**Hand-over after the visit: motorised XY stage for an upright research microscope**

The customer is a specialist microscope maker that sells through dealers. Its users scan stained slides and return to marked cells. They need a motorised XY stage with a slide holder, 400 a year. Dealers fit it on site, so it must come as one unit, and its wearing parts must change with hand tools.

What it must do:
- Hold one or two standard slides (76 x 26 x 1 mm, 5 g each) side by side, loaded with one hand. The holder comes off without tools.
- Travel 78 mm across and 54 mm front to back, so that all of both slides can be viewed.
- Move at 20 mm/s with 12 N of thrust, 28 N at peak.
- Step 10 µm or finer per full motor step, and return to a marked spot within 10 µm from either side.
- Stay put with the power off, also when a hand rests on it with 20 N.

What it must fit:
- The stand's ring dovetail: 88 mm over its widest part, 5 mm high, flanks at 20° to the axis, with a clear bore of 74 mm.
- The condenser: its nose is 40 mm across and 15 mm long, and must come within 3 mm of the slides over the whole travel.
- The stand's electronics: two stepper drivers (24 V, 0.67 A a phase), 5 V at 100 mA for sensors, and one 26-way half-pitch socket. Only one cable may leave the stage.

Limits:
- 350 mm wide, 250 mm deep and 75 mm high over the whole travel, with the holder but without the cable.
- 3 kg, because the focus drive lifts it.
- Nothing but the slide holder and what moves it may stand up from the top face, which gets immersion oil and is wiped with alcohol.

Money: a works cost of about €1,400, so that dealers can list it near €6,000.

---

**The condenser decides the layout**

Two slides side by side measure 76 x 52, so the travel of 78 x 54 leaves almost nothing over. The difficult demand is the condenser: a 40 mm nose within 3 mm of the glass, wherever the stage stands.

The usual layout is two full plates, one above the other, with the slides on the upper one. That plate would need a hole of 40 + 78 = 118 by 40 + 54 = 94 for the nose, and a 76 mm slide would drop through it. So I use one plate that moves only front to back (Y). The slides lie on it, and a carriage at its front edge pushes them across (X) in a light holder. The aperture then has to be long in one direction only: 27 wide and 81 long. Below it I mill a relief 42 wide and 6.5 deep into the 8.5 plate. That leaves 2 mm under the slides and 1 mm round the nose, even at the hard stops.

The plate, before its pockets, has about 344 cm³. In steel that is 2.7 kg, nearly the whole allowance; in 6061 it is 0.93 kg. So the plate, base, ring and rails are aluminium, and the balls run in races of hard steel.

The X guide is sunk into the plate to save height. Its slider is 9.5 high and rises 6 into a pocket of 6.5. The Y guide lies 9.9 lower, on the side faces of a base 149 wide, which leaves room for a bore of 86 between them. The base is 12.5 thick, but only 6.7 at the front, so that the X guide can pass over it. Over the bore nothing hangs more than 12.4 below the relief's floor, so the shoulder behind a 15 mm nose stays clear.

**Rolling, not sliding**

A plain dovetail slide is cheapest. But the moving parts weigh about 17 N and a hand adds 20 N. At a friction of 0.15 that is 5.5 N, nearly half the rated thrust, and it would stick and jump between steps. Bought crossed-roller slides would run well, but four tracks of them press hard on the works cost. I buy the ball cages and bond ground O1 races into milled aluminium. Each race is clamped on the lower flank of its seat while the glue sets, so the milled flank sets its height and the 0.05 glue gap doesn't.

The balls are 3 mm: fifteen in each Y track on races of 100, ten in each X track on races of 90. One rail of each guide is dowelled. Two springs of 20 N push the other in, and its screws then lock it.

With the table fully forward, its front edge is 126 ahead of the middle of the balls. A hand's 20 N there makes 2.5 N m. I estimate that about 40 N on a front corner would dent the races, so the margin is about two. That needs hardened races, and the model doesn't call for hardening yet.

**Fine steps that hold themselves**

A toothed belt straight to the table moves 32 mm a turn on a 16-tooth pulley, or 160 µm a step. A screw is needed. A ball screw would run back under a hand and need a brake. A plain screw of 2 mm lead just gives 10 µm, but its thread rises by 0.12 per unit of travel, too near the friction of a greased thread to be sure of locking. A 6 x 1 screw rises by 0.06 and gives 5 µm a step.

The price is friction. Each screw has two bronze nuts, pushed apart by a 14 N spring. That is more than the rated 12 N, so there is no lost motion up to that load. With a friction of 0.2 at a radius of 2.7, the loaded nut takes (12 + 14) x 0.70 = 18 N mm and its partner 14 x 0.38 = 5, together about 24. At 28 N it is 35. At 20 mm/s the motor turns at 1200 rpm, where I count on 40 N mm from a 28 mm frame stepper rated 60 at rest. The sum leaves out the bearings, the belt and the slope of the thread's flanks; flanks of 60° alone bring the peak to about 40. So the peak isn't shown, and the motor must give more torque at that speed.

Thrust goes into a pair of 4 x 9 x 4 flanged bearings. A wave spring of 31 N loads them, more than the peak, so the screw doesn't shift. The X screw has a third, floating bearing. The short Y screw is guided at its far end by its nut alone.

A motor in line with the X screw would stand 6 mm out of the top face, because the screw lies only 8 below it and the motor's half width is 14. So each motor sits beside its screw, 27 away, on a 1:1 belt. The X screw runs midway between its tracks. The light path takes the middle of the base, so the Y screw hangs under the dowelled right rail, 6.5 from that track. The Y stop pin stands 16.5 from the screw, so that running onto it twists the table little.

**One cable**

Both motors and all six sensors ride on the table, so no inner wire flexes. Five leads cross to the right in a channel under the plate that bows round the relief. A junction board in the left housing joins everything to one 20-core cable. Each axis has two limit sensors, 1 mm inside the hard stops, and an index on the motor's rear shaft. Linear scales would measure the table itself, but two of them don't fit the cost aim. Position is counted instead, and a lost step shows only at the next index or limit.

**Holding the slides**

Two pads and a jaw in a 1.2 stainless frame locate the slides. A sprung finger with two notches takes the corner of one slide or of two. With the finger shut, the spring gives about 35 N mm, or 0.34 N at 103 from the pivot, where the outer slide's corner lies. A slide holds the finger slightly open, so the real force is somewhat higher. The frame hangs on a 0.5 spring leaf, which lets it settle on the plate. The leaf spans 16.6 between the holder's bar and its backing strip. At 14.6 the view would start 1 mm inside the front edge of the front slide and run 3 mm past the rear one. The longer leaf is also softer, so the return to a spot is to be tested with it. Two thumb screws free the whole holder.

**Making 400 a year**

Nothing here repays a mould or a casting die. Plates, rails and the drives' brackets are milled, and their pockets have corners that a small cutter can reach. The ring, post and knobs are turned. Covers are 1 mm steel, laser-cut, folded and painted. Frame, finger and leaf are laser-cut from sheet. The plate is anodised, because glass slides over it all day and oil lies on it.

The stage is built upside down on its top face: X front rail, slider with screw and motor, rear rail; then the right Y rail, base and left rail; then the Y drive, right cover, board, cable and left cover. The holder comes last. For service, the X belt slides off over the lock nut, and the Y belt comes away with the thrust block.

**Check against the brief**

- Slides and holder: met for one or two slides, and two thumb screws free the holder. Loading with one hand: to be tried.
- Travel: met, 78 x 54 between limits.
- View of both slides: met, with about 1 mm of view beyond each edge.
- Speed and thrust: to be tested; with 60° flanks the peak takes all of the 40 N mm that I count on, so stronger motors must come first.
- Step: met, 5 µm. Return within 10 µm: to be tested.
- Holding without power: to be tested. The thread can't run back while its friction stays above 0.06, but a sideways push of more than 14 N can shift a slide by its nut's backlash. If the hand's 20 N can also act sideways, the nut springs must exceed it.
- Hand load of 20 N: to be tested, once the model calls for hardened races.
- Condenser: met, 2.5 mm from the slides over the whole travel, with 0.5 of that as running gap under the plate.
- Ring dovetail and bore: met, 88 wide and 5 high with flanks at 20°, and 74.
- One unit: met, with ring, drives, board and cable all on the stage.
- Electronics: the plug and the motors' supply are met; the sensors' supply is to be tested. By their ratings the six sensors take 90 mA and their pull-ups 6, of 100. One cable leaves the stage, and it needs a free loop because it moves with the table.
- Size: met, 310 x 226 x 64 over the whole travel.
- Mass: about 2.3 kg by estimate; to be weighed.
- Top face: met. The label would stand 0.1 up from it, so it sits on the front of the left cover. Oil and alcohol: to be tested.
- Service with hand tools: to be tried for belts, nuts and motors; missed for the bonded races and bearings, which change only with the part that carries them. This stays open: the customer has yet to say whether dealers may fit each of those parts as a spare with its races or bearings already bonded in, at a higher price than a bare race. If not, screws or clamps must replace the bond.
- Works cost: not costed; parts and labour must be priced against the €1,400 before release. Bonded races, folded covers and counted steps serve it.

design.py (build123d, millimetres) builds the pieces and their assembly, and ends with product, the parts list, where each made piece names the folder of its shop programs. Its other words: bodies: what moves as one, the first standing still; joins: how the copies of a body hold; joints: a tree, each at 0 in the pose drawn; stops: copies that meet at the end of a range; couples: gears, screws, belts and cables; springs: their two ends; cables: drawn only; order: each copy with the way it comes from, and how far; show: about six seconds of the product at work; stands: false if it is held, hung or bolted down; mounted: what a wall, door or bench holds; part_of: the larger machine; in_place: wound, tied or threaded where it sits; carries: the load of its use; yearly: how many are made in a year; spec: the ratings, loads, sizes and flows of such a product; drives: what moves each axis; tools: tool points with their payload. Part 1 of 3:

FILE: design.py
"""Motorized XY stage of an upright microscope, with its two-slide holder."""
import math

from build123d import *


AXIS_X, AXIS_Y = 17.5, 76  # the microscope's optical axis
X_RANGE, Y_RANGE, OVERRUN = (-10, 70), (-50, 6), 1
FINGER_OPEN = 30
THRUST, PEAK_THRUST, SPEED = 12, 28, 20  # N and mm/s; the greased screws then take 24 and 35 N mm of the 40 that a motor keeps at full speed

# Top plate
TOP, PLATE_T = 54, 8.5
UNDER = TOP - PLATE_T
WING_X, LEFT_WING, RIGHT_WING = 155, 45.5, 90
PLATE_LEFT, PLATE_RIGHT, PLATE_DEPTH = -95.5, 113.5, 163
CORNER_R, WAIST_R, EDGE = 4.5, 12, 0.4
APERTURE_W, APERTURE_Y, APERTURE_RUN = 27, 98, 54
DEEP, SHALLOW = 6.5, 4.5  # depths of the pockets underneath
CONDENSER_D = 40  # the widest condenser's nose; it has 1 of room all round over the whole Y travel
RELIEF_W, RELIEF_Y, RELIEF_TAIL = CONDENSER_D + 2, (AXIS_Y - Y_RANGE[1], AXIS_Y - Y_RANGE[0]), (30, 158, 3.8)  # the tail: width, far end, depth
HARNESS_Y, HARNESS_DEEP, HARNESS_BOW = (48.9, 55.7), 4, (RELIEF_W / 2 + 1, RELIEF_W / 2 + 7.2)  # the channel bows round the relief
PLATE_TAP = 6.7  # how far taps go up from the underside

# Ball guides, greased
BALL_D, GUIDE_GAP, WAY_IN = 3, 1, 1.1  # a slide or rail comes in so far beside its place, and is then moved onto the balls
RACE_L, LONG_RACE_L, RACE_H, RACE_T = 90, 100, 4, 3
BOND = 0.05  # each race is clamped on the lower flank of its seat while it is bonded; the glue lies above it
VEE_DEEP = BALL_D / math.sqrt(2) - GUIDE_GAP / 2
VEE_RELIEF = (1, 1.8)
CAGE_T, CAGE_H, CAGE_RIB, CAGE_PLAY = 0.6, 5, (1.4, 2.2), 0.05
X_BALLS, Y_BALLS, BALL_PITCH = 10, 15, 4.2
CAGE_PIN_D, CAGE_PIN_IN = 1.5, 1.5  # a pin in each end of each vee stops a cage that creeps, with its last ball 4 inside the race
PRELOAD_W, PRELOAD_L, PRELOAD_T, PRELOAD_GAP = 16, 12.3, 4.5, 0.7
PRELOAD_SCREWS, PRELOAD_BORE = ((-5, 9.1), (5, 9.1)), 3.3
PRELOAD_SPRING = dict(wire=0.6, outer=3.1, active_coils=9, free_length=11.5, fitted_length=9)  # 20 N; two push each loose rail in, and its screws then lock it
DOWEL_D, DOWEL_IN = 2.5, 4  # of the drives' brackets

# Base and mounting ring
BASE_X, BASE_Y, BASE_Z, BASE_T = (-49.5, 99.5), (13, 146), 32.5, 12.5
BASE_LOW, BASE_STEP_Y = 6.7, 70  # the X guide passes over the near part
BASE_BORE, GROOVE_DEEP, GROOVE_R = 86, 1.4, 10
Y_BALL_Z = 36.1
RING_PCD, RING_SEAT = 97, 3.5
RING_FLANGE, RING_SPIGOT, RING_BORE = (105, 4.5), (85.95, 4), 74
DOVETAIL_D, DOVETAIL_H, DOVETAIL_ANGLE = 88, 5, 20  # the stand's ring dovetail
Y_STOP_AT, Y_STOP_D, Y_STOP_SUNK, Y_STOP_SLOT = (90, 85), 3, 5.5, (5.5, 2.5)  # beside the Y screw, so that a stall doesn't twist the table on its balls; the slot: width, depth

# Y rails
Y_RAIL_W, Y_RAIL_MID, Y_RAIL_L = 13, 112, LONG_RACE_L
Y_RAIL_H = UNDER - BASE_Z
Y_RAIL_SCREWS, Y_RAIL_DOWELS, Y_RAIL_IN, Y_RAIL_GRIP = (-36, -12, 12, 36), (-24, 24), 8, 5
Y_RAIL_END_SCREWS, Y_RAIL_END_DOWELS, Y_RAIL_END_TAP = ((110.3, 36), (104, 41.8)), ((105.9, 35.2), (110.3, 42.2)), 5.2
BELT_NOTCH = (4, 4, 8.5)  # from the rail's face, depth, width
RAIL_SHIFT, RAIL_SINK_D = 0.2, 6.2  # the holes of the rails are this much wider, to set the preload
DATUM_RAIL_X, PRELOAD_RAIL_X = BASE_X[1] + GUIDE_GAP, BASE_X[0] - GUIDE_GAP
Y_RACE_MID, Y_RAIL_NEAR = Y_RAIL_MID + sum(Y_RANGE) / 2, Y_RAIL_MID - Y_RAIL_L / 2

# X guide: the front rail is the strip in the plate's edge
SCREW_Y, SCREW_Z = 26, 46
SLIDER_MID, SLIDER_W, SLIDER_Z = -23, 23, (-4, 5.5)
CHANNEL_W, NUT_POCKET = 7, (8.6, 15, 1.5)  # the pocket: width, length, radius
X_RACE_MID = SLIDER_MID + sum(X_RANGE) / 2
FRONT_RAIL_X, FRONT_RAIL_GAP = (-64.3, 88), (0.2, 1)
FRONT_RAIL_W = SCREW_Y - SLIDER_W / 2 - GUIDE_GAP
RIB_L, RIB_W, RIB_DROP = 94, 4.3, 2.8
KEY_X, KEY_W, KEY_H, KEY_PLAY = (-24, 78), 6.5, 2, 0.1
FRONT_SCREWS, FRONT_SCREW_Y = (-50, -19, 12, 43, 74), 5.8
RAIL_DOWEL = (53.6, 5)
REAR_RAIL_Y = SCREW_Y + SLIDER_W / 2 + GUIDE_GAP
REAR_RAIL_W, REAR_RAIL_T, REAR_RAIL_RISE = 10.5, 3.3, 4
REAR_SCREWS, REAR_SCREW_IN = (-39, -10, 31, 39), 7.7
X_STOP_D, X_STOP_Y, X_STOP_Z = 2.5, 8.5, 41

# Apron
CARRIAGE_X = -11
APRON_W, APRON_Y, APRON_Z = 52.5, (-7, -0.5), 39.6
FOOT_W, TONGUE_W, FOOT_SCREWS, SINK_D = 44, 28, (18, 12.8), 5.6
FOOT_T = SCREW_Z + SLIDER_Z[0] - APRON_Z
X_STOPS = [CARRIAGE_X + end + side * (FOOT_W + X_STOP_D) / 2 for end, side in zip(X_RANGE, (-1, 1))]

# Lead screws, 6 x 1: precision-rolled, lapped to a lead error of 0.005 in 50, and run in their own nuts with PTFE grease
LEAD_D, LEAD, JOURNAL_D = 6, 1, 4
JOURNAL_L, FAR_JOURNAL_L, FLAT_DEEP, FLAT_L = 32, 5.5, 0.5, 4
LOCK_THREAD_L, LOCK_RELIEF = 5.7, (3, 1.3)
X_SHOULDER, X_THREAD_L = -98.5, 190.5
Y_SCREW_X, Y_SCREW_Z, Y_SHOULDER, Y_THREAD_L = 106.5, 26.5, 77.5, 83
NUT_D, NUT_T, NUT_FLATS, NUT_PILOT, NUT_SCREWS = 17, 3, 7.8, (8.4, 4), 13
NUT_HOLE, NUT_TAP = 2.2, 5.8
NUT_SPRING = dict(wire=0.7, outer=7.8, active_coils=2, free_length=9.7, fitted_length=5)  # 14 N, over the rated thrust
FOLLOWER_W, FOLLOWER_L = 8.5, 4.5
BEARING_D, BEARING_W, BEARING_FLANGE, INNER_RING_D = 9, 4, (10.3, 1), 5.6
BEARING_SEAT = 9.02  # of the fixed pair: the first outer ring is bonded, and the second slides
BLOCK_T, BLOCK_R, FLOAT, SHIM = 9, 5.8, 0.5, (6, 0.5)
SPACER_L, INNER_SPACER, OUTER_SPACER = 3.2, (JOURNAL_D + 0.1, INNER_RING_D), (7.4, 8.9)
WAVE_SPRING = (7.2, 8.8, 0.9)  # the lock nut clamps the inner rings on their spacer; the spring alone loads the balls, with 31 N
BEARING_SPAN = 2 * BEARING_W + SPACER_L
X_FAR_T, X_FAR_EAR, X_FAR_SCREWS = 4.5, (14.5, 13.5, 3), ((5.5, -10.4), (11.5, -10.4))
BLOCK_SINK, BLOCK_SINK_D, BLOCK_PILOT_PLAY = 3.5, 4.8, 0.05
HOLDER_Y, HOLDER_L, HOLDER_FOOT, HOLDER_SCREWS, HOLDER_DOWELS = 89.5, 16, (24.5, 4), (-20.5, -13.5), (-17, 11)

# Motors (NEMA 11), belts (2 mm pitch) and sensors
MOTOR_S, MOTOR_L, MOTOR_PITCH, MOTOR_PILOT, MOTOR_TAP = 28, 32, 23, (22, 2), 2.5
SHAFT_D, SHAFT_L, OUTLET = 5, 20, (4, 7, 7)
MOTOR_PLATE_T, MOTOR_PLATE_W, TENSION = 4, 29, 1  # the motors slide so far, until each run of the belt pulls with 5 N
TEETH, BELT_PITCH, BELT_W, BELT_C = 16, 2, 6, 27
PULLEY_OD, PULLEY_HUB_L, PULLEY_FACE, SCREW_PULLEY_L = 9.68, 6, 7, 14
MOTOR_PULLEY_HUB, SCREW_PULLEY_HUB = 13, 11
X_MOTOR_FACE, X_MOTOR_Z, X_EAR, X_EAR_SCREWS, X_EAR_DOWEL = -104.5, SCREW_Z - BELT_C, (10, 7, 4), (7.2, 11), 2.7
Y_MOTOR_FACE, Y_MOTOR_Z = 55, 36
Y_BELT_SLOPE = math.degrees(math.asin((Y_MOTOR_Z - Y_SCREW_Z) / BELT_C))
Y_MOTOR_X = Y_SCREW_X + BELT_C * math.cos(math.radians(Y_BELT_SLOPE))
Y_FOOT, Y_FOOT_SCREWS = (6, 21, 3.5), ((17.6, 8), (17.6, 17.5))
Y_GUIDE_W, Y_GUIDE_GROOVE, MOTOR_POCKET = 35, (43, 4.1), 5  # the bracket's head slides in a groove of the plate, which keeps the belt square
SENSOR_W, SENSOR_L, SENSOR_T, SENSOR_SLOT, SENSOR_WINDOW = 13.4, 13.5, 4, (5, 6), (1.8, 0.8)
SENSOR_BEAM, SENSOR_HOLES, SENSOR_LEAD = 2.2, ((10.8, -4), (10.8, 4)), 12.2
INDEX_R, INDEX_T, INDEX_SLIT, INDEX_OUT, INDEX_TIP = 9.2, 0.8, (4.2, 1), 7.2, 3.7
X_POST, Y_POST, STUD_L, POST_FLATS, X_POST_FLATS = 25, 8, 5, 5, 4
VANE_T, VANE_REACH, VANE_W, VANE_H, VANE_SCREWS, VANE_IN = 0.5, 9.7, 7.3, 3.6, (10, 15), 4.9
X_SENSOR_OUT, VANE_SET = 10.5, 1
Y_SENSOR_TIP, Y_SENSOR_PAD = 117, 2.5

Y_VANE_X, Y_VANE_Y, Y_VANE_Z, Y_VANE_LIP, Y_VANE_CHAMFER = 87.5, (12, 75), 17, 1.1, 0.5
UPRIGHT_X, TONGUE_X, TONGUE_H = 99.5, 122.2, 3
SHELF_X, DOG_W, Y_VANE_GRIP, Y_VANE_SCREWS = 116.6, 2.5, 5, ((93.8, 22), (93.8, 62))
VANE_RECESS_X, VANE_RECESS_H = (82.7, 89.5), 1.5
Y_SENSOR_Z = Y_VANE_Z + TONGUE_H / 2

# Covers and cable bracket
COVER_T, COVER_R = 1, 0.8
SEAM, BEND_RELIEF = 0.2, 1  # the folded corners keep open seams and small reliefs
COVER_TOP = UNDER - 0.2
LEFT_PROFILE = ((-154, COVER_TOP), (-154, 18), (-133, 0), (-53.8, 0), (-53.8, UNDER - COVER_T - COVER_R))
RIGHT_PROFILE = ((115, 15.2), (115, 9.5), (134.2, 9.5), (154.5, 24.4), (154.5, COVER_TOP))
LEFT_Y, RIGHT_Y = (3.5, 44.5), (7, 87)
LEFT_TAB, LEFT_WINDOW = (10.5, -46.5), (40, 40)
NOTCH_X, NOTCH_TOP, INNER_WALL_Y = 123, 23, 68
RIGHT_TAB_SCREW, RIGHT_TAB_W = (135, 3.5), 10
COVER_POST, COVER_POST_L = (127, 82), 35
BUSH_AT, BUSH_HOLE, BUSH_FLATS, BUSH_HEAD, BUSH_L, CUT_OUT_W = (-139.5, 22), 12, 10.8, (15, 6.4), 16, 16.4
FRONT_COVER_SCREW = (-124.2, 37.8)
REAR_COVER_SCREW = (-123.5, 24)
LABEL_AT, LABEL_SIZE = (-110, 25), (8.5, 9.5, 0.1)  # on the left cover's front, so that the top face stays clear
BRACKET_T, BRACKET_R, WEB_X, WEB_SCREWS = 1.5, 1, (-143.5, -133.5), (15, 33)
NEAR_LEG = ((-151, 42.4), (-151, 18.5), (-143, 11.5), (-129.5, 11.5), (-129.5, 33), (-119, 33), (-119, 42.4))
FAR_LEG = ((-151, 42), (-151, 18.5), (-137, 6.5), (-119, 6.5), (-119, 42))
CABLE_D, CABLE_SLOT = 7, 7.4  # the cable is laid into the bush's hole through a slot, with its plugs on

# Guard under the Y screw
GUARD_X, GUARD_Y, GUARD_Z = (80, 117), (63, PLATE_DEPTH), 15
GUARD_PROFILE = ((GUARD_X[0], BASE_Z - 1), (GUARD_X[0], GUARD_Z), (GUARD_X[1], GUARD_Z), (GUARD_X[1], COVER_TOP))
GUARD_WALL_Y, GUARD_SCREWS, GUARD_TAP = RIGHT_Y[1] + 1, ((94, 40), (156, 40)), 5.8
GUARD_SLOT = (Y_VANE_Y[1] - Y_RANGE[0] + 2, Y_VANE_Z + TONGUE_H + 1)  # the vane runs in it: its end and its upper edge

# Junction board
BOARD_T, CLINCH_D, STANDOFF_L = 1.6, 4.2, 5
BOARD_OUTLINE = ((-151.5, 43), (-151.5, 18.5), (-137.5, 6.5), (-119, 6.5), (-119, 43))
BOARD_SCREWS = ((-125.5, 30), (-126, 9.8))
BOARD_POSTS = (*BOARD_SCREWS, (-146.5, 29))  # the third only takes the push of the plugs
BOARD_Y = LEFT_Y[1] - COVER_T - STANDOFF_L
SENSOR_SOCKETS = {"X low": (-147, 39.7), "X high": (-139.5, 39.7), "Y index": (-132, 39.7),
                  "Y near": (-138.2, 34.8), "Y far": (-130.9, 34.8), "X index": (-132.5, 14)}
MOTOR_SOCKETS = {"Y motor": (-146.3, 34.8), "X motor": (-136, 29)}
SMALL_SOCKET, MAIN_SOCKET = (1.5, 3.5, 4.5, 5.6), (2, 5, 6, 8.8)  # pitch, width, height, height with the plug
SENSOR_WIRE, MOTOR_WIRE = 1.2, 2

# Slide holder, from the carriage's middle
HOLDER_Z, SHEET_T, FINGER_T, STRIP_T, LEAF_T = TOP + 1.35, 1.2, 1, 2, 0.5
APRON_H = HOLDER_Z - LEAF_T - APRON_Z
BAR_L, BAR_Y, BAR_T, BAR_R, BAR_EDGE = 65.5, (-7.3, 2.2), 4.2, 3.5, 0.3
BAR_HOLE_Y, THUMB_PITCH, THUMB_HOLE, BAR_SCREW_PITCH = -3, 42, 3.2, 55
THUMB_D, THUMB_H, THUMB_NECK, THUMB_L, THUMB_RELIEF, KNURLS = 8.4, 3, (5.5, 1.6), 9, (2.3, 3), 36
FRAME_Y, FRAME_LEFT, FRAME_RIGHT, JAW_X, PAD_Y, LUG_Y = 29.5, -45, 39, -39.3, 72, 64  # the pads leave 1 of view beyond the slides, front and rear
FRAME_OUTLINE = ((FRAME_LEFT, FRAME_Y, 1), (FRAME_RIGHT, FRAME_Y, 0.6), (FRAME_RIGHT, LUG_Y), (36.3, PAD_Y, 1), (31, PAD_Y, 0.6),
                 (31, 56.5, 4), (-25.5, 56.5, 4), (-25.5, PAD_Y, 0.6), (-34, PAD_Y, 1), (-34.8, 70, 1.5), (-42.5, 70, 1.5),
                 (-42.5, 77.5, 1.5), (JAW_X, 77.5, 0.6), (JAW_X, 114.5, 5), (-57.3, 114.5, 5), (-57.3, 60.3, 0.6), (FRAME_LEFT, 48, 0.6))
STRIP_Y, PIVOT, RING_R = (18.8, 36.4), (46.5, 21.2), 12.5
LEAF_ROW, LEAF_SMALL, LEAF_LARGE = 24.7, (-41, -28.5, 28.4, 32.6), (-21, 21)
FRAME_PIN_D, FRAME_PINS = 2.5, ((-21, 33.9), (21, 33.9))
HUB_R, HUB_NECK, GRIP_AT, GRIP_D, GRIP_H, GRIP_R = 12, 9, (20.8, 22.1), 5.2, 5.7, 1
FINGER_TIP, FINGER_BACK, FINGER_BACK_R, FINGER_LEAN = (-25.6, 103.2), ((15, 24.7), (-12.1, 105.1)), 160, 8.8
FINGER_NOTCHES = ((-19.3, 96.9), (-16.9, 80.4), (-10.5, 74.1), (-6.7, 50.3))
CAP_D, CAP_RIM, CAP_H = 18.6, 1, 1.8
CAP_SEAT, CAP_EYE, CAP_KEY = 17.2, 17.4, (2, 8.1)  # the key in the strip's eye: its width, and how near it comes to the pivot
CAP_SKIRT, FINGER_PLAY = STRIP_T + 0.1, 0.1  # the finger runs under the cap's skirt, so that only turned sizes set its play
CAP_GROOVE, CAP_RECESS, CAP_RIB = (6.4, 15.8, 0.7), (7.2, 0.6), (5.7, 1.5, 1.6)  # the rib: reach, width, height
CAP_ARBOR_D, CAP_ARBOR_CORNER, CAP_ARBOR_GAP = 12.2, 0.8, (-70, 45)  # the spring's coils bear on the arbor, and its legs swing between these angles
DISC_D, DISC_TOP, PIVOT_HEAD, THRUST_WASHER = 11.6, 3, (6, 0.8), (5.1, 7, 0.3)
DISC_BORE, DISC_RECESS, PIVOT_SLOT = 2.7, (6.4, 0.9), (1, 0.4)
PIVOT_SCREW_L, PIVOT_RELIEF = 4, (1.9, 1.5)
POST_D, POST_STAKE, GRIP_STAKE, STAKE_SINK = 5, 3.8, 3, 0.4
COIL_R, COIL_WIRE, COIL_TURNS, COIL_PITCH, COIL_LEG, COIL_BEND, COIL_FREE = 7, 0.9, 2, 0.92, 1.8, 1.4, 30
LEG_PIN = (1.5, 2, 4.9)  # it winds the spring: diameter, length, distance from the pivot

PLUG_W, PLUG_L, PLUG_T, PLUG_REAR, PLUG_SEAM = 40, 42, 14, 30, 0.3
PLUG_AT = Location((-94, 451, 10.9), (37, 19.5, -10.5))

# Fasteners
PITCH = {2: 0.4, 2.5: 0.45, 3: 0.5, 4: 0.7, 6: 1}
CLEAR = {2: 2.4, 2.5: 2.9, 3: 3.4}
MILL_R = 1.5  # the least inside corner
PRESS = 0.02  # holes for pressed pins are reamed this much under size
SLIP = 0.02  # shafts that slide in, or are bonded, are turned this much under size
LOW, HIGH = (Align.CENTER, Align.CENTER, Align.MIN), (Align.CENTER, Align.CENTER, Align.MAX)
UP, DOWN, LEFT, RIGHT, NEAR, FAR = (0, 0, 1), (0, 0, -1), (-1, 0, 0), (1, 0, 0), (0, -1, 0), (0, 1, 0)
CUT = Mode.SUBTRACT


def at(point, z=UP, x=None):
    """A place whose z points along z."""
    return Location(Plane(origin=point, z_dir=z, x_dir=x or (FAR if z in (LEFT, RIGHT) else RIGHT)))


def block(x, y, z, mode=Mode.ADD):
    """A block between the limits x, y and z."""
    with Locations((sum(x) / 2, sum(y) / 2, sum(z) / 2)):
        Box(abs(x[1] - x[0]), abs(y[1] - y[0]), abs(z[1] - z[0]), mode=mode)


def both(size, middle=0):
    return middle - size / 2, middle + size / 2


def race_seat(ball_z):
    """The heights of the two flanks of a race's seat."""
    return ball_z - RACE_H / 2, ball_z + RACE_H / 2 + BOND


def outline(*corners):
    """A sketch through the corners (x, y) or (x, y, radius)."""
    if sum(a[0] * b[1] - a[1] * b[0] for a, b in zip(corners, corners[1:] + corners[:1])) < 0:
        corners = corners[::-1]
    with BuildSketch() as sketch:
        Polygon(*[c[:2] for c in corners], align=None)
        for corner in corners:
            if len(corner) > 2 and corner[2]:
                fillet(sketch.vertices().sort_by_distance((*corner[:2], 0))[0], corner[2])
    return sketch.sketch


def area(x, y, radius=0):
    """A rectangle between the limits x and y, with round corners."""
    return outline((x[0], y[0], radius), (x[1], y[0], radius), (x[1], y[1], radius), (x[0], y[1], radius))


def turned(*corners):
    """A body of revolution about z through the corners (r, z)."""
    revolve(Plane.XZ * outline(*corners), Axis.Z)


def bore(d, depth):
    Cylinder(d / 2, depth, align=HIGH, mode=CUT)


def tapped(d, depth):
    """A blind tapped hole, drilled 1.5 pitches deeper than it is tapped."""
    bore(d, depth)
    bore(d - PITCH[d], depth + 1.5 * PITCH[d])


def reamed(d, depth):
    """A blind reamed hole, with the end of its drilled hole below."""
    bore(d, depth)
    bore(round(d - 0.2, 1), depth + 0.6)


def lead_in(d, size=0.3):
    Cone(d / 2, d / 2 + size, size, align=HIGH, mode=CUT)


def fold(centre, along, start, length, radius, thickness):
    """A right-angled bend of sheet round the line from centre along 'along'; it starts on the side 'start' and turns right-handed."""
    plane = Plane(origin=centre, x_dir=start, z_dir=Vector(start).cross(Vector(along)))
    revolve(plane * area((radius, radius + thickness), (0, length)), Axis(centre, along), 90)


def upright(sketch, y, mode=Mode.ADD):
    """Extrudes a sketch (x, z) between the limits y."""
    extrude(Plane.XZ.offset(-y[0]) * sketch, y[1] - y[0], FAR, mode=mode)


def crosswise(sketch, x, mode=Mode.ADD):
    """Extrudes a sketch (y, z) between the limits x."""
    extrude(Plane.YZ.offset(x[0]) * sketch, x[1] - x[0], RIGHT, mode=mode)


# Places of the units under the plate
X_SCREW = at((X_SHOULDER, SCREW_Y, SCREW_Z), RIGHT, DOWN) * Rot(0, 0, 45)
Y_SCREW = at((Y_SCREW_X, Y_SHOULDER, Y_SCREW_Z), FAR) * Rot(0, 0, 180 - Y_BELT_SLOPE)
X_MOTOR = at((X_MOTOR_FACE, SCREW_Y, X_MOTOR_Z), LEFT, NEAR)
Y_MOTOR = at((Y_MOTOR_X, Y_MOTOR_FACE, Y_MOTOR_Z), FAR)
X_ROTOR, Y_ROTOR = X_MOTOR * Rot(0, 0, -90 + 180 / TEETH), Y_MOTOR * Rot(0, 0, 180 - Y_BELT_SLOPE - 180 / TEETH - 90)
X_PULLEY_Z, Y_PULLEY_Z = -BEARING_SPAN - SHIM[1], -SCREW_PULLEY_L  # the hubs' ends, along the screws; the X belt slides off over the lock nut
X_FLAT_Z, Y_FLAT_Z = X_PULLEY_Z - PULLEY_HUB_L / 2, Y_PULLEY_Z + PULLEY_HUB_L / 2
X_BEARINGS_Z, Y_BEARINGS_Z = 0, Y_PULLEY_Z - SHIM[1]
BELT_ON_PULLEY = (PULLEY_HUB_L + SCREW_PULLEY_L) / 2
BELT_ON_MOTOR_PULLEY = PULLEY_HUB_L + 1 + PULLEY_FACE / 2
X_BELT_X, Y_BELT_Y = X_SHOULDER + X_PULLEY_Z - BELT_ON_PULLEY, Y_SHOULDER + Y_PULLEY_Z + BELT_ON_PULLEY
X_FAR_X = X_SHOULDER + X_THREAD_L + FLOAT + BEARING_FLANGE[1]
X_BLOCK_X = X_SHOULDER - BEARING_FLANGE[1] - BLOCK_T
X_NUT = at((SLIDER_MID - RACE_L / 2, SCREW_Y, SCREW_Z), RIGHT)
Y_NUT = at((Y_SCREW_X, HOLDER_Y + HOLDER_L, Y_SCREW_Z), NEAR)
VANE_TIP = RACE_L / 2 + VANE_REACH - SENSOR_BEAM - OVERRUN
X_LOW_SENSOR = at((SLIDER_MID + X_RANGE[0] - VANE_TIP, SCREW_Y - X_SENSOR_OUT, UNDER - SENSOR_T / 2), UP, LEFT)
X_HIGH_SENSOR = at((SLIDER_MID + X_RANGE[1] + VANE_TIP, SCREW_Y + X_SENSOR_OUT, UNDER - SENSOR_T / 2), UP, RIGHT)
X_INDEX_SENSOR = at((X_MOTOR_FACE + MOTOR_L + INDEX_OUT, SCREW_Y + INDEX_TIP, UNDER - X_POST - SENSOR_T / 2), UP, FAR)
Y_INDEX_SENSOR = at((Y_MOTOR_X + TENSION / 2 + INDEX_TIP, Y_MOTOR_FACE - MOTOR_L - INDEX_OUT, UNDER - Y_POST - SENSOR_T / 2), UP, RIGHT)
Y_LIMIT_SENSORS = [at((Y_SENSOR_TIP, Y_MOTOR_FACE + MOTOR_PLATE_T + Y_SENSOR_PAD + k * SENSOR_T, Y_SENSOR_Z), NEAR) for k in (0.5, 1.5)]
PRELOAD_BLOCKS = [*[at((X_RACE_MID + x, REAR_RAIL_Y + REAR_RAIL_W + PRELOAD_GAP, UNDER)) for x in REAR_SCREWS[::3]],
                  *[at((PRELOAD_RAIL_X - Y_RAIL_W - PRELOAD_GAP, Y_RAIL_MID + y, UNDER), UP, FAR) for y in Y_RAIL_SCREWS[::3]]]


def spots(places, points):
    """Where the points (x, y) of a unit lie in plan, for each of its places."""
    return [tuple((place * Pos(*p)).position)[:2] for place in places for p in points]


REAR_RAIL_HOLES = [(X_RACE_MID + x, REAR_RAIL_Y + REAR_SCREW_IN) for x in REAR_SCREWS]
Y_RAIL_HOLES = [(x, Y_RAIL_MID + y) for x in (DATUM_RAIL_X + Y_RAIL_IN, PRELOAD_RAIL_X - Y_RAIL_IN) for y in Y_RAIL_SCREWS]
Y_DOWEL_HOLES = [(DATUM_RAIL_X + Y_RAIL_IN, Y_RAIL_MID + y) for y in Y_RAIL_DOWELS]
PRELOAD_HOLES = spots(PRELOAD_BLOCKS, PRELOAD_SCREWS)
X_SENSOR_HOLES = spots((X_LOW_SENSOR, X_HIGH_SENSOR), SENSOR_HOLES)
X_POST_HOLES, Y_POST_HOLES = spots([X_INDEX_SENSOR], SENSOR_HOLES), spots([Y_INDEX_SENSOR], SENSOR_HOLES)
X_FAR_HOLES = [(X_FAR_X + x, SCREW_Y + y) for x, y in X_FAR_SCREWS]
X_BRACKET_HOLES = [(X_BLOCK_X - X_EAR_SCREWS[0], SCREW_Y + side * X_EAR_SCREWS[1]) for side in (-1, 1)]
X_BRACKET_DOWELS = [(X_BLOCK_X - X_EAR_DOWEL, y) for _, y in X_BRACKET_HOLES]
Y_BRACKET_HOLES = [(Y_MOTOR_X + x, Y_MOTOR_FACE + y) for x, y in Y_FOOT_SCREWS]
WEB_HOLES = [(sum(WEB_X) / 2, y) for y in WEB_SCREWS]
NUT_HOLDER_HOLES = [(Y_SCREW_X + x, HOLDER_Y + HOLDER_L / 2) for x in HOLDER_SCREWS]
NUT_HOLDER_DOWELS = [(Y_SCREW_X + HOLDER_DOWELS[0], y) for y in both(HOLDER_DOWELS[1], HOLDER_Y + HOLDER_L / 2)]
MOTOR_HOLES = [(x * MOTOR_PITCH / 2, y * MOTOR_PITCH / 2) for x in (-1, 1) for y in (-1, 1)]
FOOT_HOLES = [(x, y) for x in both(FOOT_SCREWS[0]) for y in both(FOOT_SCREWS[1], SCREW_Y)]


# Plates

def rail_keys(play):
    """The key and the boss that locate the front rail and give its screws their thread. They are."""
    with BuildSketch() as keys:
        with Locations((sum(KEY_X) / 2, FRONT_SCREW_Y)):
            SlotOverall(KEY_X[1] - KEY_X[0] + 5 * play, KEY_W + play)
        with Locations((FRONT_SCREWS[0], FRONT_SCREW_Y)):
            Circle(KEY_W / 2 + 2 * play)
    return keys.sketch


def harness_channel():
    """The leads cross to the right side in it, between the rear rail and the condenser's relief. It is."""
    (near, far), turn, behind_bracket = HARNESS_Y, 108.5, Y_MOTOR_FACE + MOTOR_PLATE_T + 1.3
    with BuildSketch() as channel:
        add(outline((-93.5, 33, 3), (-80, 33), (-80, near, 4), (turn, near, 3), (turn, behind_bracket, 1), (125, behind_bracket), (125, 70), (94, 70, 3),
                    (94, far, 4), (-93.5, far, 6)))
        with Locations((AXIS_X, RELIEF_Y[0])):
            Circle(HARNESS_BOW[1])
            Circle(HARNESS_BOW[0], mode=CUT)
        add(area(both(4 * HARNESS_BOW[1], AXIS_X), (far, PLATE_DEPTH)), mode=CUT)
    return channel.sketch


def make_top_plate():
    """z = 0 is the underside."""
    with BuildPart() as plate:
        extrude(outline((-WING_X, 0, CORNER_R), (WING_X, 0, CORNER_R), (WING_X, RIGHT_WING, CORNER_R), (PLATE_RIGHT, RIGHT_WING, WAIST_R),
                        (PLATE_RIGHT, PLATE_DEPTH, CORNER_R), (PLATE_LEFT, PLATE_DEPTH, CORNER_R), (PLATE_LEFT, LEFT_WING, WAIST_R),
                        (-WING_X, LEFT_WING, CORNER_R)), PLATE_T)
        chamfer(plate.edges().group_by(Axis.Z)[-1], EDGE)
        with BuildSketch(), Locations((AXIS_X, APERTURE_Y)):
            SlotCenterToCenter(APERTURE_RUN, APERTURE_W, rotation=90)
        extrude(amount=PLATE_T, mode=CUT)
        with BuildSketch():  # the front rail's seat, round its key
            add(area((FRONT_RAIL_X[0] - FRONT_RAIL_GAP[0], FRONT_RAIL_X[1] + FRONT_RAIL_GAP[1]), (-1, SCREW_Y)))
        extrude(amount=SHALLOW, mode=CUT)
        extrude(Plane.XY.offset(SHALLOW) * rail_keys(0), -KEY_H)
        pockets = [
            (area((-84, X_FAR_X), (FRONT_RAIL_W + GUIDE_GAP / 2, SCREW_Y + SLIDER_W / 2 + WAY_IN + 0.05), MILL_R), DEEP),  # slider
            (area((X_FAR_X - 8, X_FAR_X + 14), both(15, SCREW_Y), 3), MILL_R + 0.2),  # end block
            (area((X_FAR_X - 8, X_FAR_X + 13), both(2 * BLOCK_R + BLOCK_PILOT_PLAY, SCREW_Y), 3), DEEP),  # the groove that locates it
            (area((X_SHOULDER - JOURNAL_L - 3, X_SHOULDER + 1), both(16, SCREW_Y + WAY_IN / 2), 3), DEEP),  # fixed bearings and pulley
            (area((X_SHOULDER - 5, -75), both(9, SCREW_Y + WAY_IN / 2)), SHALLOW),  # lead screw
            (area(both(RIB_L + 6, X_RACE_MID), (SCREW_Y, REAR_RAIL_Y + RIB_W + WAY_IN + 0.1), 3), SHALLOW),  # rear rail
            (area(both(RELIEF_TAIL[0], AXIS_X), (RELIEF_Y[1], RELIEF_TAIL[1]), 10), RELIEF_TAIL[2]),  # behind the aperture
            (area(both(MOTOR_PLATE_W + 1.4, Y_MOTOR_X), (Y_MOTOR_FACE - MOTOR_L - 1, 70), 2), MOTOR_POCKET),  # Y motor
            (area(both(Y_GUIDE_GROOVE[0], Y_MOTOR_X), both(Y_GUIDE_GROOVE[1], Y_MOTOR_FACE + MOTOR_PLATE_T / 2), MILL_R), MOTOR_POCKET),  # its bracket
            (harness_channel(), HARNESS_DEEP)]
        for pocket, depth in pockets:
            extrude(pocket, depth, mode=CUT)
        with BuildSketch(), Locations((AXIS_X, sum(RELIEF_Y) / 2)):  # the condenser's relief
            SlotCenterToCenter(RELIEF_Y[1] - RELIEF_Y[0], RELIEF_W, rotation=90)
        extrude(amount=DEEP, mode=CUT)
        with BuildSketch(), Locations((Y_STOP_AT[0], Y_STOP_AT[1] - sum(Y_RANGE) / 2)):  # its ends stop the Y travel
            SlotOverall(Y_RANGE[1] - Y_RANGE[0] + Y_STOP_D, Y_STOP_SLOT[0], rotation=90)
        extrude(amount=Y_STOP_SLOT[1], mode=CUT)
        with Locations(*[at((x, FRONT_SCREW_Y, 0), DOWN) for x in FRONT_SCREWS]):
            tapped(2.5, PLATE_TAP)
        with Locations(*[at((*p, 0), DOWN) for p in REAR_RAIL_HOLES + PRELOAD_HOLES + X_SENSOR_HOLES + X_POST_HOLES + Y_POST_HOLES
                         + X_FAR_HOLES + Y_BRACKET_HOLES + [RIGHT_TAB_SCREW, COVER_POST]]):
            tapped(2.5, PLATE_TAP - 0.5)
        with Locations(*[at((*p, 0), DOWN) for p in Y_RAIL_HOLES + X_BRACKET_HOLES + WEB_HOLES]):
            tapped(3, PLATE_TAP - 0.5)
        with Locations(*[at((*p, 0), DOWN) for p in Y_DOWEL_HOLES]):
            reamed(3, 5)
        with Locations(*[at((*p, 0), DOWN) for p in X_BRACKET_DOWELS]):
            reamed(DOWEL_D, DOWEL_IN + 1)
        with Locations((*RAIL_DOWEL, PLATE_T)):
            Hole(1.5)
            lead_in(3)
    return plate.part


def make_base():
    """The origin lies on the optical axis, in the underside."""
    with BuildPart() as base:
        with Locations((-AXIS_X, -AXIS_Y, 0)):
            block(BASE_X, BASE_Y, (0, BASE_LOW))
            block(BASE_X, (BASE_STEP_Y, BASE_Y[1]), (0, BASE_T))
            groove_z = race_seat(Y_BALL_Z - BASE_Z)
            for x in BASE_X:
                block(both(2 * GROOVE_DEEP, x), BASE_Y, groove_z, CUT)
        with BuildSketch(Plane.XY.offset(groove_z[0])):  # seats of the races
            with Locations(*[(x + side * (GROOVE_R - RACE_T) - AXIS_X, Y_RACE_MID - AXIS_Y) for x, side in zip(BASE_X, (-1, 1))]):
                SlotCenterToCenter(LONG_RACE_L, 2 * GROOVE_R, rotation=90)
        extrude(amount=RACE_H + BOND, mode=CUT)
        Hole(BASE_BORE / 2)
        with Locations(at((0, 0, 0), DOWN)):
            lead_in(BASE_BORE, 0.5)
        with Locations((0, 0, BASE_T)), PolarLocations(RING_PCD / 2, 4):
            CounterBoreHole(CLEAR[3] / 2, 3, BASE_T - RING_SEAT)
        extrude(Pos(-AXIS_X, -AXIS_Y) * area(VANE_RECESS_X, (0, Y_VANE_Y[1] + 4), 3), VANE_RECESS_H, mode=CUT)
        with Locations((-AXIS_X, -AXIS_Y, 0)):
            with Locations(*Y_VANE_SCREWS):
                Hole(1.5)
            with Locations(*[at((*p, 0), DOWN) for p in NUT_HOLDER_HOLES]):
                tapped(3, 7)
            with Locations(*[at((*p, 0), DOWN) for p in NUT_HOLDER_DOWELS]):
                reamed(DOWEL_D - PRESS, DOWEL_IN)
            with Locations((*Y_STOP_AT, BASE_T)):
                reamed(Y_STOP_D - PRESS, Y_STOP_SUNK)
                lead_in(Y_STOP_D)
    return base.part


def make_mounting_ring():
    """z = 0 bears on the base."""
    flange, spigot, tip = RING_FLANGE[0] / 2, RING_SPIGOT[0] / 2, DOVETAIL_D / 2
    bottom = -RING_FLANGE[1] - DOVETAIL_H
    with BuildPart() as ring:
        turned((RING_BORE / 2, bottom), (tip - 0.5, bottom), (tip, bottom + 0.5), (tip, bottom + 1),
               (tip - (DOVETAIL_H - 1) * math.tan(math.radians(DOVETAIL_ANGLE)), -RING_FLANGE[1]), (flange, -RING_FLANGE[1]), (flange, 0),
               (spigot, 0), (spigot, RING_SPIGOT[1] - 0.5), (spigot - 0.5, RING_SPIGOT[1]), (RING_BORE / 2, RING_SPIGOT[1]))
        with PolarLocations(RING_PCD / 2, 4):
            Hole(1.5)
    return ring.part


# Ball guides

def cage_pins(length):
    return [(x, 0, -RACE_T) for x in both(length - 2 * CAGE_PIN_IN)]


def race(length):
    """It runs along x."""
    with BuildPart() as strip:
        block(both(length), both(RACE_H), (-RACE_T, 0))
        crosswise(outline((0, -VEE_DEEP), (VEE_DEEP, 0), (-VEE_DEEP, 0)), both(length), CUT)
        block(both(length), both(VEE_RELIEF[0]), (-VEE_RELIEF[1], 0), CUT)
        with Locations(*cage_pins(length)):
            Hole(CAGE_PIN_D / 2)
    return strip.part


def make_race():
    return race(RACE_L)


def make_long_race():
    return race(LONG_RACE_L)


def ball_row(balls):
    return [(k - (balls - 1) / 2) * BALL_PITCH for k in range(balls)]


def cage(balls):
    """A bought strip, cut to length. Its rib runs in the vees, closes over the balls and so keeps them in."""
    with BuildPart() as strip:
        Box(balls * BALL_PITCH, CAGE_H, CAGE_T)
        Box(balls * BALL_PITCH, *CAGE_RIB)
        with Locations(*[at((x, 0, 0), UP, FAR) for x in ball_row(balls)]):
            Sphere(BALL_D / 2 + CAGE_PLAY, mode=CUT)
    return strip.part


def y_rail():
    """It runs along y; x = 0 faces the base and z = 0 bears on the top plate."""
    with BuildPart() as rail:
        block((0, Y_RAIL_W), both(Y_RAIL_L), (-Y_RAIL_H, 0))
        block((0, RACE_T), both(Y_RAIL_L), race_seat(Y_BALL_Z - UNDER), CUT)
        with Locations(*[at((Y_RAIL_IN, y, -Y_RAIL_H), DOWN) for y in Y_RAIL_SCREWS]):
            CounterBoreHole((CLEAR[3] + RAIL_SHIFT) / 2, RAIL_SINK_D / 2, Y_RAIL_H - Y_RAIL_GRIP)
    return rail.part


GUARD_SEAT = GUARD_X[1] - COVER_T - DATUM_RAIL_X
GUARD_HOLES = [(GUARD_SEAT, y - Y_RAIL_MID, z - UNDER) for y, z in GUARD_SCREWS]


def make_y_datum_rail():
    """The right rail."""
    pad, end = GUARD_WALL_Y - Y_RAIL_MID, Y_RAIL_L / 2
    with BuildPart() as rail:
        add(y_rail())
        extrude(outline((Y_RAIL_W, pad - 4), (Y_RAIL_W, end), (GUARD_SEAT, end), (GUARD_SEAT, pad)), Y_RAIL_H, DOWN)
        with Locations(*[(Y_RAIL_IN, y, 0) for y in Y_RAIL_DOWELS]):
            Hole((3 - PRESS) / 2)
            lead_in(3)
        with Locations(*[at((x - DATUM_RAIL_X, -end, z - UNDER), NEAR) for x, z in Y_RAIL_END_SCREWS]):
            tapped(2.5, Y_RAIL_END_TAP)
        with Locations(*[at((x - DATUM_RAIL_X, -end, z - UNDER), NEAR) for x, z in Y_RAIL_END_DOWELS]):
            reamed(DOWEL_D, DOWEL_IN)
        with Locations(*[at(p, RIGHT) for p in GUARD_HOLES]):
            tapped(2.5, GUARD_TAP)
        extrude(Pos(0, 0, -Y_RAIL_H) * area((BELT_NOTCH[0], Y_RAIL_W + 5), both(BELT_NOTCH[2], Y_BELT_Y - Y_RAIL_MID), 2), BELT_NOTCH[1], mode=CUT)
    return rail.part


def make_y_preload_rail():
    """The left rail, which two springs push in. It is."""
    return y_rail()


def make_x_front_rail():
    """The strip in the plate's edge, with the top plate's origin."""
    seat_z = race_seat(SCREW_Z - UNDER)
    with BuildPart() as rail:
        block(FRONT_RAIL_X, (0, FRONT_RAIL_W), (0, SHALLOW))
        block(both(RIB_L, X_RACE_MID), (FRONT_RAIL_W - RIB_W, FRONT_RAIL_W), (-RIB_DROP, 0))
        with BuildSketch(Plane.XY.offset(seat_z[0])), Locations((X_RACE_MID, FRONT_RAIL_W - RACE_T + GROOVE_R)):
            SlotCenterToCenter(RACE_L, 2 * GROOVE_R)
        extrude(amount=RACE_H + BOND, mode=CUT)
        extrude(Plane.XY.offset(SHALLOW) * rail_keys(KEY_PLAY), -KEY_H, mode=CUT)
        with Locations(*[(x, FRONT_SCREW_Y) for x in FRONT_SCREWS]):
            Hole(CLEAR[2.5] / 2)
        with Locations(RAIL_DOWEL):
            Hole((3 - PRESS) / 2)
        with Locations(*[(x, X_STOP_Y) for x in X_STOPS]):
            Hole((X_STOP_D - PRESS) / 2)
    return rail.part


def make_x_rear_rail():
    """It runs along x."""
    with BuildPart() as rail:
        block(both(RIB_L), (0, REAR_RAIL_W), (-REAR_RAIL_T, 0))
        block(both(RIB_L), (0, RIB_W), (0, REAR_RAIL_RISE))
        block(both(RIB_L), (0, RACE_T), race_seat(SCREW_Z - UNDER), CUT)
        with Locations(*[(x, REAR_SCREW_IN) for x in REAR_SCREWS]):
            Hole((CLEAR[2.5] + RAIL_SHIFT) / 2)
    return rail.part


def make_preload_block():
    """y = 0 faces the rail and z = 0 bears on the top plate. Two of them also keep the harness in its channel. It is."""
    with BuildPart() as piece:
        extrude(area(both(PRELOAD_W), (0, PRELOAD_L), 1), -PRELOAD_T)
        with Locations(*PRELOAD_SCREWS):
            Hole(CLEAR[2.5] / 2)
        with Locations(at((0, 0, -PRELOAD_T / 2), NEAR)):
            bore(PRELOAD_BORE, PRELOAD_SPRING["fitted_length"] - PRELOAD_GAP)
    return piece.part


def make_slider():
    """The origin lies on the lead screw's axis, which runs through its channel. It is."""
    wide, long, radius = NUT_POCKET
    with BuildPart() as slider:
        block(both(RACE_L), both(SLIDER_W), SLIDER_Z)
        block(both(RACE_L), both(CHANNEL_W), (SLIDER_Z[0], wide / 2), CUT)
        extrude(Pos(-RACE_L / 2, 0, wide / 2) * area((-5, long), both(wide), radius), SLIDER_Z[0] - wide / 2, mode=CUT)
        for y in both(SLIDER_W):
            block(both(RACE_L), both(2 * RACE_T, y), race_seat(0), CUT)
        with Locations(*[at((CARRIAGE_X + x - SLIDER_MID, y - SCREW_Y, SLIDER_Z[0]), DOWN) for x, y in FOOT_HOLES]):
            tapped(2.5, 5.5)
        with Locations(*[at((side * (RACE_L / 2 - x), side * (SLIDER_W / 2 - VANE_IN), SLIDER_Z[0]), DOWN) for side in (-1, 1) for x in VANE_SCREWS]):
            tapped(2, 4.5)
        with Locations(*[at((-RACE_L / 2, y, 0), LEFT) for y in both(NUT_SCREWS)]):
            tapped(2, NUT_TAP)
    return slider.part


def make_apron():
    """It reaches round the plate's edge; z = 0 is its underside and y = 0 the plate's edge."""
    with BuildPart() as apron:
        block(both(APRON_W), APRON_Y, (0, APRON_H))
        half = ((APRON_W / 2, APRON_Y[0]), (APRON_W / 2, 0), (FOOT_W / 2, 4, 3), (FOOT_W / 2, FRONT_RAIL_W + 1, 1),
                (TONGUE_W / 2, FRONT_RAIL_W + 1, 3), (TONGUE_W / 2, SCREW_Y + SLIDER_W / 2 - 1, 2))
        extrude(outline(*half, *[(-c[0], *c[1:]) for c in half[::-1]]), FOOT_T)
        with Locations(*[(x, BAR_HOLE_Y, APRON_H) for x in both(THUMB_PITCH)]):
            tapped(3, 6)
        with Locations(*[(x, BAR_HOLE_Y, APRON_H) for x in both(BAR_SCREW_PITCH)]):  # room for the heads of the bar's screws
            bore(6, 3.2)
        with Locations(*[at((*p, 0), DOWN) for p in FOOT_HOLES]):
            CounterSinkHole(CLEAR[2.5] / 2, SINK_D / 2, FOOT_T, 90)
    return apron.part

# Drives

def lead_screw_profile(length, far):
    """(r, z) from the lock nut's end onward; the thread runs from the shoulder, z = 0, over length, and a journal of the length far may follow."""
    r, tip, j, root, relief = LEAD_D / 2, JOURNAL_D / 2, (JOURNAL_D - SLIP) / 2, LOCK_RELIEF[0] / 2, LOCK_THREAD_L - JOURNAL_L
    journal = [(j, length), (j, length + far - 0.3), (j - 0.3, length + far)] if far else []
    return [(tip - 0.5, -JOURNAL_L), (tip, -JOURNAL_L + 0.5), (tip, relief), (root, relief), (root, relief + LOCK_RELIEF[1]), (j, relief + LOCK_RELIEF[1]), (j, 0),
            (r - 0.4, 0), (r, 0.4), (r, length - 0.4), (r - 0.4, length), *journal]


def lead_screw(length, far, flat_z):
    with BuildPart() as screw:
        turned((0, -JOURNAL_L), *lead_screw_profile(length, far), (0, length + far))
        block((JOURNAL_D / 2 - FLAT_DEEP, LEAD_D), both(LEAD_D), both(FLAT_L, flat_z), CUT)  # for the pulley's set screw
    return screw.part


def make_x_lead_screw():
    return lead_screw(X_THREAD_L, FAR_JOURNAL_L, X_FLAT_Z)


def make_y_lead_screw():
    """It is short, and its far end is guided by the nut alone."""
    return lead_screw(Y_THREAD_L, 0, Y_FLAT_Z)


def make_inner_spacer():
    return ring(*INNER_SPACER, SPACER_L)


def make_outer_spacer():
    return ring(*OUTER_SPACER, SPACER_L - WAVE_SPRING[2])


def make_lead_nut():
    """Its flange seats at z = 0."""
    with BuildPart() as nut:
        turned((LEAD_D / 2, -NUT_T), (NUT_D / 2, -NUT_T), (NUT_D / 2, 0), (NUT_PILOT[0] / 2, 0), (NUT_PILOT[0] / 2, NUT_PILOT[1] - 0.3),
               (NUT_PILOT[0] / 2 - 0.3, NUT_PILOT[1]), (LEAD_D / 2, NUT_PILOT[1]))
        Box(NUT_D, NUT_FLATS, 20, mode=Mode.INTERSECT)
        with Locations(*[(x, 0) for x in both(NUT_SCREWS)]):
            Hole(NUT_HOLE / 2)
    return nut.part


def make_follower_nut():
    """The spring pushes it away from the lead nut; the pocket's walls keep it from turning."""
    with BuildPart() as nut:
        extrude(area(both(FOLLOWER_W), both(NUT_FLATS), 0.8), FOLLOWER_L)
        Hole(LEAD_D / 2)
    return nut.part


def coil_spring(sizes):
    return ring(sizes["outer"] - 2 * sizes["wire"], sizes["outer"], sizes["fitted_length"])


def make_nut_spring():
    return coil_spring(NUT_SPRING)


def make_preload_spring():
    return coil_spring(PRELOAD_SPRING)


def make_nut_holder():
    """It ties the Y nut to the base; the origin lies on the screw's axis, and the nut seats on its far face."""
    seat, half, top = BASE_Z - Y_SCREW_Z, NUT_D / 2, NUT_FLATS / 2
    wide, long, radius = NUT_POCKET
    with BuildPart() as holder:
        upright(outline((-HOLDER_FOOT[0], seat), (-HOLDER_FOOT[0], seat - HOLDER_FOOT[1]), (-half - 1, seat - HOLDER_FOOT[1]), (-half - 1, -BLOCK_R),
                        (half, -BLOCK_R), (half, top), (-half + 1, top), (-half + 1, seat)), (0, HOLDER_L))
        block(both(CHANNEL_W), (0, HOLDER_L), (-wide / 2, top), CUT)
        extrude(Pos(0, 0, top) * area(both(wide), (HOLDER_L - long, HOLDER_L + 5), radius), -top - wide / 2, mode=CUT)
        with Locations(*[(x, HOLDER_L / 2) for x in HOLDER_SCREWS]):
            Hole(CLEAR[3] / 2)
        with Locations(*[(x - Y_SCREW_X, y - HOLDER_Y, seat) for x, y in NUT_HOLDER_DOWELS]):
            Hole(DOWEL_D / 2)
            lead_in(DOWEL_D)
        with Locations(*[at((x, HOLDER_L, 0), FAR) for x in both(NUT_SCREWS)]):
            tapped(2, NUT_TAP)
    return holder.part


def make_x_drive_bracket():
    """It carries the X screw's fixed bearings, at the origin, and the motor below them."""
    seat, half = UNDER - SCREW_Z, MOTOR_PLATE_W / 2
    with BuildPart() as bracket:
        side = ((half, -BELT_C - half - TENSION, 2), (half, seat), (BLOCK_R, seat, MILL_R), (BLOCK_R, BLOCK_R, 2))
        crosswise(outline(*side, *[(-c[0], *c[1:]) for c in side[::-1]]), (0, MOTOR_PLATE_T))
        crosswise(area(both(2 * BLOCK_R), both(2 * BLOCK_R), 2), (0, BLOCK_T))
        for y in both(MOTOR_PLATE_W - X_EAR[1]):
            block((-X_EAR[0], 0), both(X_EAR[1], y), (seat - X_EAR[2], seat))
        with Locations(*[(-X_EAR_SCREWS[0], y) for y in both(2 * X_EAR_SCREWS[1])]):
            Hole(CLEAR[3] / 2)
        with Locations(*[(-X_EAR_DOWEL, y) for y in both(2 * X_EAR_SCREWS[1])]):
            Hole((DOWEL_D - PRESS) / 2)
        with Locations(at((0, 0, 0), LEFT), at((BLOCK_T, 0, 0), RIGHT)):
            bore(BEARING_SEAT, BLOCK_T)
            lead_in(BEARING_SEAT)
        with BuildSketch(Plane.YZ), Locations((0, -BELT_C)):  # the motor slides in these to tighten the belt
            SlotCenterToCenter(TENSION, MOTOR_PILOT[0] + 0.1, rotation=90)
            with Locations(*MOTOR_HOLES):
                SlotCenterToCenter(TENSION, CLEAR[2.5], rotation=90)
        extrude(amount=MOTOR_PLATE_T, mode=CUT)
    return bracket.part


def make_x_end_block():
    """It carries the X screw's floating bearing, at the origin; its head fits a groove in the top plate."""
    (length, reach, thickness), seat, r = X_FAR_EAR, UNDER - SCREW_Z, BLOCK_R
    with BuildPart() as piece:
        crosswise(outline((-reach, seat), (-reach, seat - thickness), (-r, seat - thickness, MILL_R), (-r, -r, 0.5), (r, -r, 2), (r, r, 2), (-r, r, 2),
                          (-r, seat, MILL_R)), (0, X_FAR_T))
        block((0, length), (-reach, -r - MILL_R), (seat - thickness, seat))
        with Locations(*X_FAR_SCREWS):
            Hole(CLEAR[2.5] / 2)
        with Locations(at((0, 0, 0), LEFT)):
            bore(BEARING_D, X_FAR_T)
            lead_in(BEARING_D)
    return piece.part


def make_y_thrust_block():
    """It carries the Y screw's bearings, on the axis y; y = 0 bears on the datum rail's near end."""
    with BuildPart() as piece:
        upright(area((-BLOCK_R, PLATE_RIGHT - Y_SCREW_X), (-BLOCK_R, UNDER - 0.5 - Y_SCREW_Z), 1.5), (-BLOCK_T, 0))
        with Locations(at((0, -BLOCK_T, 0), NEAR), at((0, 0, 0), FAR)):
            bore(BEARING_SEAT, BLOCK_T)
            lead_in(BEARING_SEAT)
        with Locations(*[at((x - Y_SCREW_X, -BLOCK_T, z - Y_SCREW_Z), NEAR) for x, z in Y_RAIL_END_SCREWS]):
            CounterBoreHole(CLEAR[2.5] / 2, BLOCK_SINK_D / 2, BLOCK_SINK)
        with Locations(*[at((x - Y_SCREW_X, -BLOCK_T, z - Y_SCREW_Z), NEAR) for x, z in Y_RAIL_END_DOWELS]):
            Hole((DOWEL_D - PRESS) / 2)
    return piece.part


def make_y_motor_bracket():
    """The motor's face lies at y = 0; the two limit sensors stand on the pad below it."""
    half, seat, foot_z = MOTOR_PLATE_W / 2, UNDER - Y_MOTOR_Z, UNDER - Y_MOTOR_Z - Y_FOOT[2]
    head, top = Y_GUIDE_W / 2, seat + MOTOR_POCKET - 0.2
    holes = [(Y_SENSOR_TIP + x - Y_MOTOR_X, Y_SENSOR_Z + z - Y_MOTOR_Z) for x, z in SENSOR_HOLES]
    pad_x, pad_z = both(8, holes[0][0]), (holes[0][1] - 3, holes[1][1] + 2.2)
    with BuildPart() as bracket:
        upright(outline((-head, top, 0.5), (-head, seat + 1, 0.5), (-half, seat + 1, 2), (-half, -half, 2), (pad_x[0], -half, 2), (pad_x[0], pad_z[0]),
                        (pad_x[1], pad_z[0]), (pad_x[1], -half, 2), (half, -half, 2), (half, foot_z, 2), (half + Y_FOOT[0], foot_z), (half + Y_FOOT[0], seat),
                        (head, seat, 2), (head, top, 0.5)), (0, MOTOR_PLATE_T))
        block(pad_x, (MOTOR_PLATE_T, MOTOR_PLATE_T + Y_SENSOR_PAD), pad_z)
        block((half, half + Y_FOOT[0]), (0, Y_FOOT[1]), (foot_z, seat))
        with Locations(at((0, 0, 0), NEAR)):
            Hole(MOTOR_PILOT[0] / 2 + 0.05, MOTOR_PLATE_T)
            lead_in(MOTOR_PILOT[0] + 0.1)
            with Locations(*MOTOR_HOLES):
                Hole(CLEAR[2.5] / 2)
            with Locations(*holes):
                Hole(1.25)
        with BuildSketch(Plane.XY.offset(seat)), Locations(*Y_FOOT_SCREWS):  # the bracket slides on these to tighten the belt
            SlotCenterToCenter(TENSION, CLEAR[2.5])
        extrude(amount=-Y_FOOT[2], mode=CUT)
    return bracket.part


def make_index_disc():
    with BuildPart() as disc:
        with BuildSketch():
            Circle(INDEX_R)
            Circle(1.3, mode=CUT)
            add(area((INDEX_SLIT[0], INDEX_R + 1), both(INDEX_SLIT[1])), mode=CUT)
        extrude(amount=INDEX_T)
    return disc.part


def make_x_vane():
    """Its foot lies under the slider's corner, which is the origin; the blade stands out along x."""
    r, inner = VANE_T, -0.2 - VANE_T
    with BuildPart() as vane:
        extrude(outline((-VANE_SCREWS[1] - 3, -VANE_W, 1), (0, -VANE_W, 1), (0, -3.2, 0.5), (VANE_REACH, -3.2), (VANE_REACH, inner - r), (0.5, inner - r),
                        (0.5, -1.9), (-0.5, -1.9), (-0.5, inner - r), (-VANE_SCREWS[1] - 3, inner - r)), -VANE_T)
        fold((0.5, inner - r, r), RIGHT, DOWN, VANE_REACH - 0.5, r, VANE_T)
        block((0.5, VANE_REACH), (inner, inner + VANE_T), (r, VANE_H - VANE_T))
        with BuildSketch(), Locations(*[(-x, -VANE_IN) for x in VANE_SCREWS]):  # the vane slides on these to set the limit
            SlotCenterToCenter(VANE_SET, CLEAR[2])
        extrude(amount=-VANE_T, mode=CUT)
    return vane.part


def make_y_vane():
    """The origin is its lower outer corner at the near end. Its lip runs in the base's groove, and the tongues at its ends cut the limit sensors' beams."""
    length, top, wide = Y_VANE_Y[1] - Y_VANE_Y[0], BASE_Z - Y_VANE_Z, UPRIGHT_X - Y_VANE_X
    reach, lip = TONGUE_X - Y_VANE_X, VANE_RECESS_X[1] - Y_VANE_X
    with BuildPart() as vane:
        upright(outline((Y_VANE_CHAMFER, 0), (reach, 0), (reach, TONGUE_H), (wide, TONGUE_H), (wide, top), (lip, top), (lip, top + Y_VANE_LIP),
                        (0, top + Y_VANE_LIP), (0, Y_VANE_CHAMFER)), (0, length))
        extrude(area((SHELF_X - Y_VANE_X, reach + 5), (DOG_W, length - DOG_W), 3), TONGUE_H, mode=CUT)
        with Locations(*[at((x - Y_VANE_X, y - Y_VANE_Y[0], 0), DOWN) for x, y in Y_VANE_SCREWS]):
            CounterBoreHole(CLEAR[3] / 2, 3, top - Y_VANE_GRIP)
    return vane.part


# Covers

def inset(profile, by):
    """The corners of a cover's profile, moved inward."""
    points = [Vector(p) for p in profile]
    normals = [Vector(0, 0, 1).cross(b - a).normalized() for a, b in zip(points, points[1:])]
    moves = [normals[0], *[(a + b) / (1 + a.dot(b)) for a, b in zip(normals, normals[1:])], normals[-1]]
    return [tuple(p + by * m)[:2] for p, m in zip(points, moves)]


def trough(profile, y, floor, near_wall=True):
    """Floor, bevel and side walls of a cover, with the bends for its end walls; floor: the number of the floor's first corner."""
    outer, inner, zone = profile, inset(profile, COVER_T), COVER_R + COVER_T
    z, (x0, x1) = profile[floor][1], [p[0] for p in inset(profile, zone)[floor:floor + 2]]
    upright(outline(outer[0], *[(*p, zone) for p in outer[1:-1]], outer[-1], inner[-1], *[(*p, COVER_R) for p in inner[-2:0:-1]], inner[0]), y)
    for end in y if near_wall else y[1:]:
        block((x0, x1), both(2 * zone, end), (z, z + COVER_T), CUT)
    x0, x1 = x0 + BEND_RELIEF, x1 - BEND_RELIEF
    if near_wall:
        fold((x0, y[0] + zone, z + zone), RIGHT, NEAR, x1 - x0, COVER_R, COVER_T)
    fold((x0, y[1] - zone, z + zone), RIGHT, DOWN, x1 - x0, COVER_R, COVER_T)
    return (x0, x1), z + zone


def end_wall(corners, root_x, root_z):
    """An end wall inside the trough; it stands on its bend, which runs between root_x at the height root_z."""
    return (outline(*corners) & area((-200, 200), (root_z + BEND_RELIEF, TOP))) + area(root_x, (root_z, root_z + BEND_RELIEF + 1))
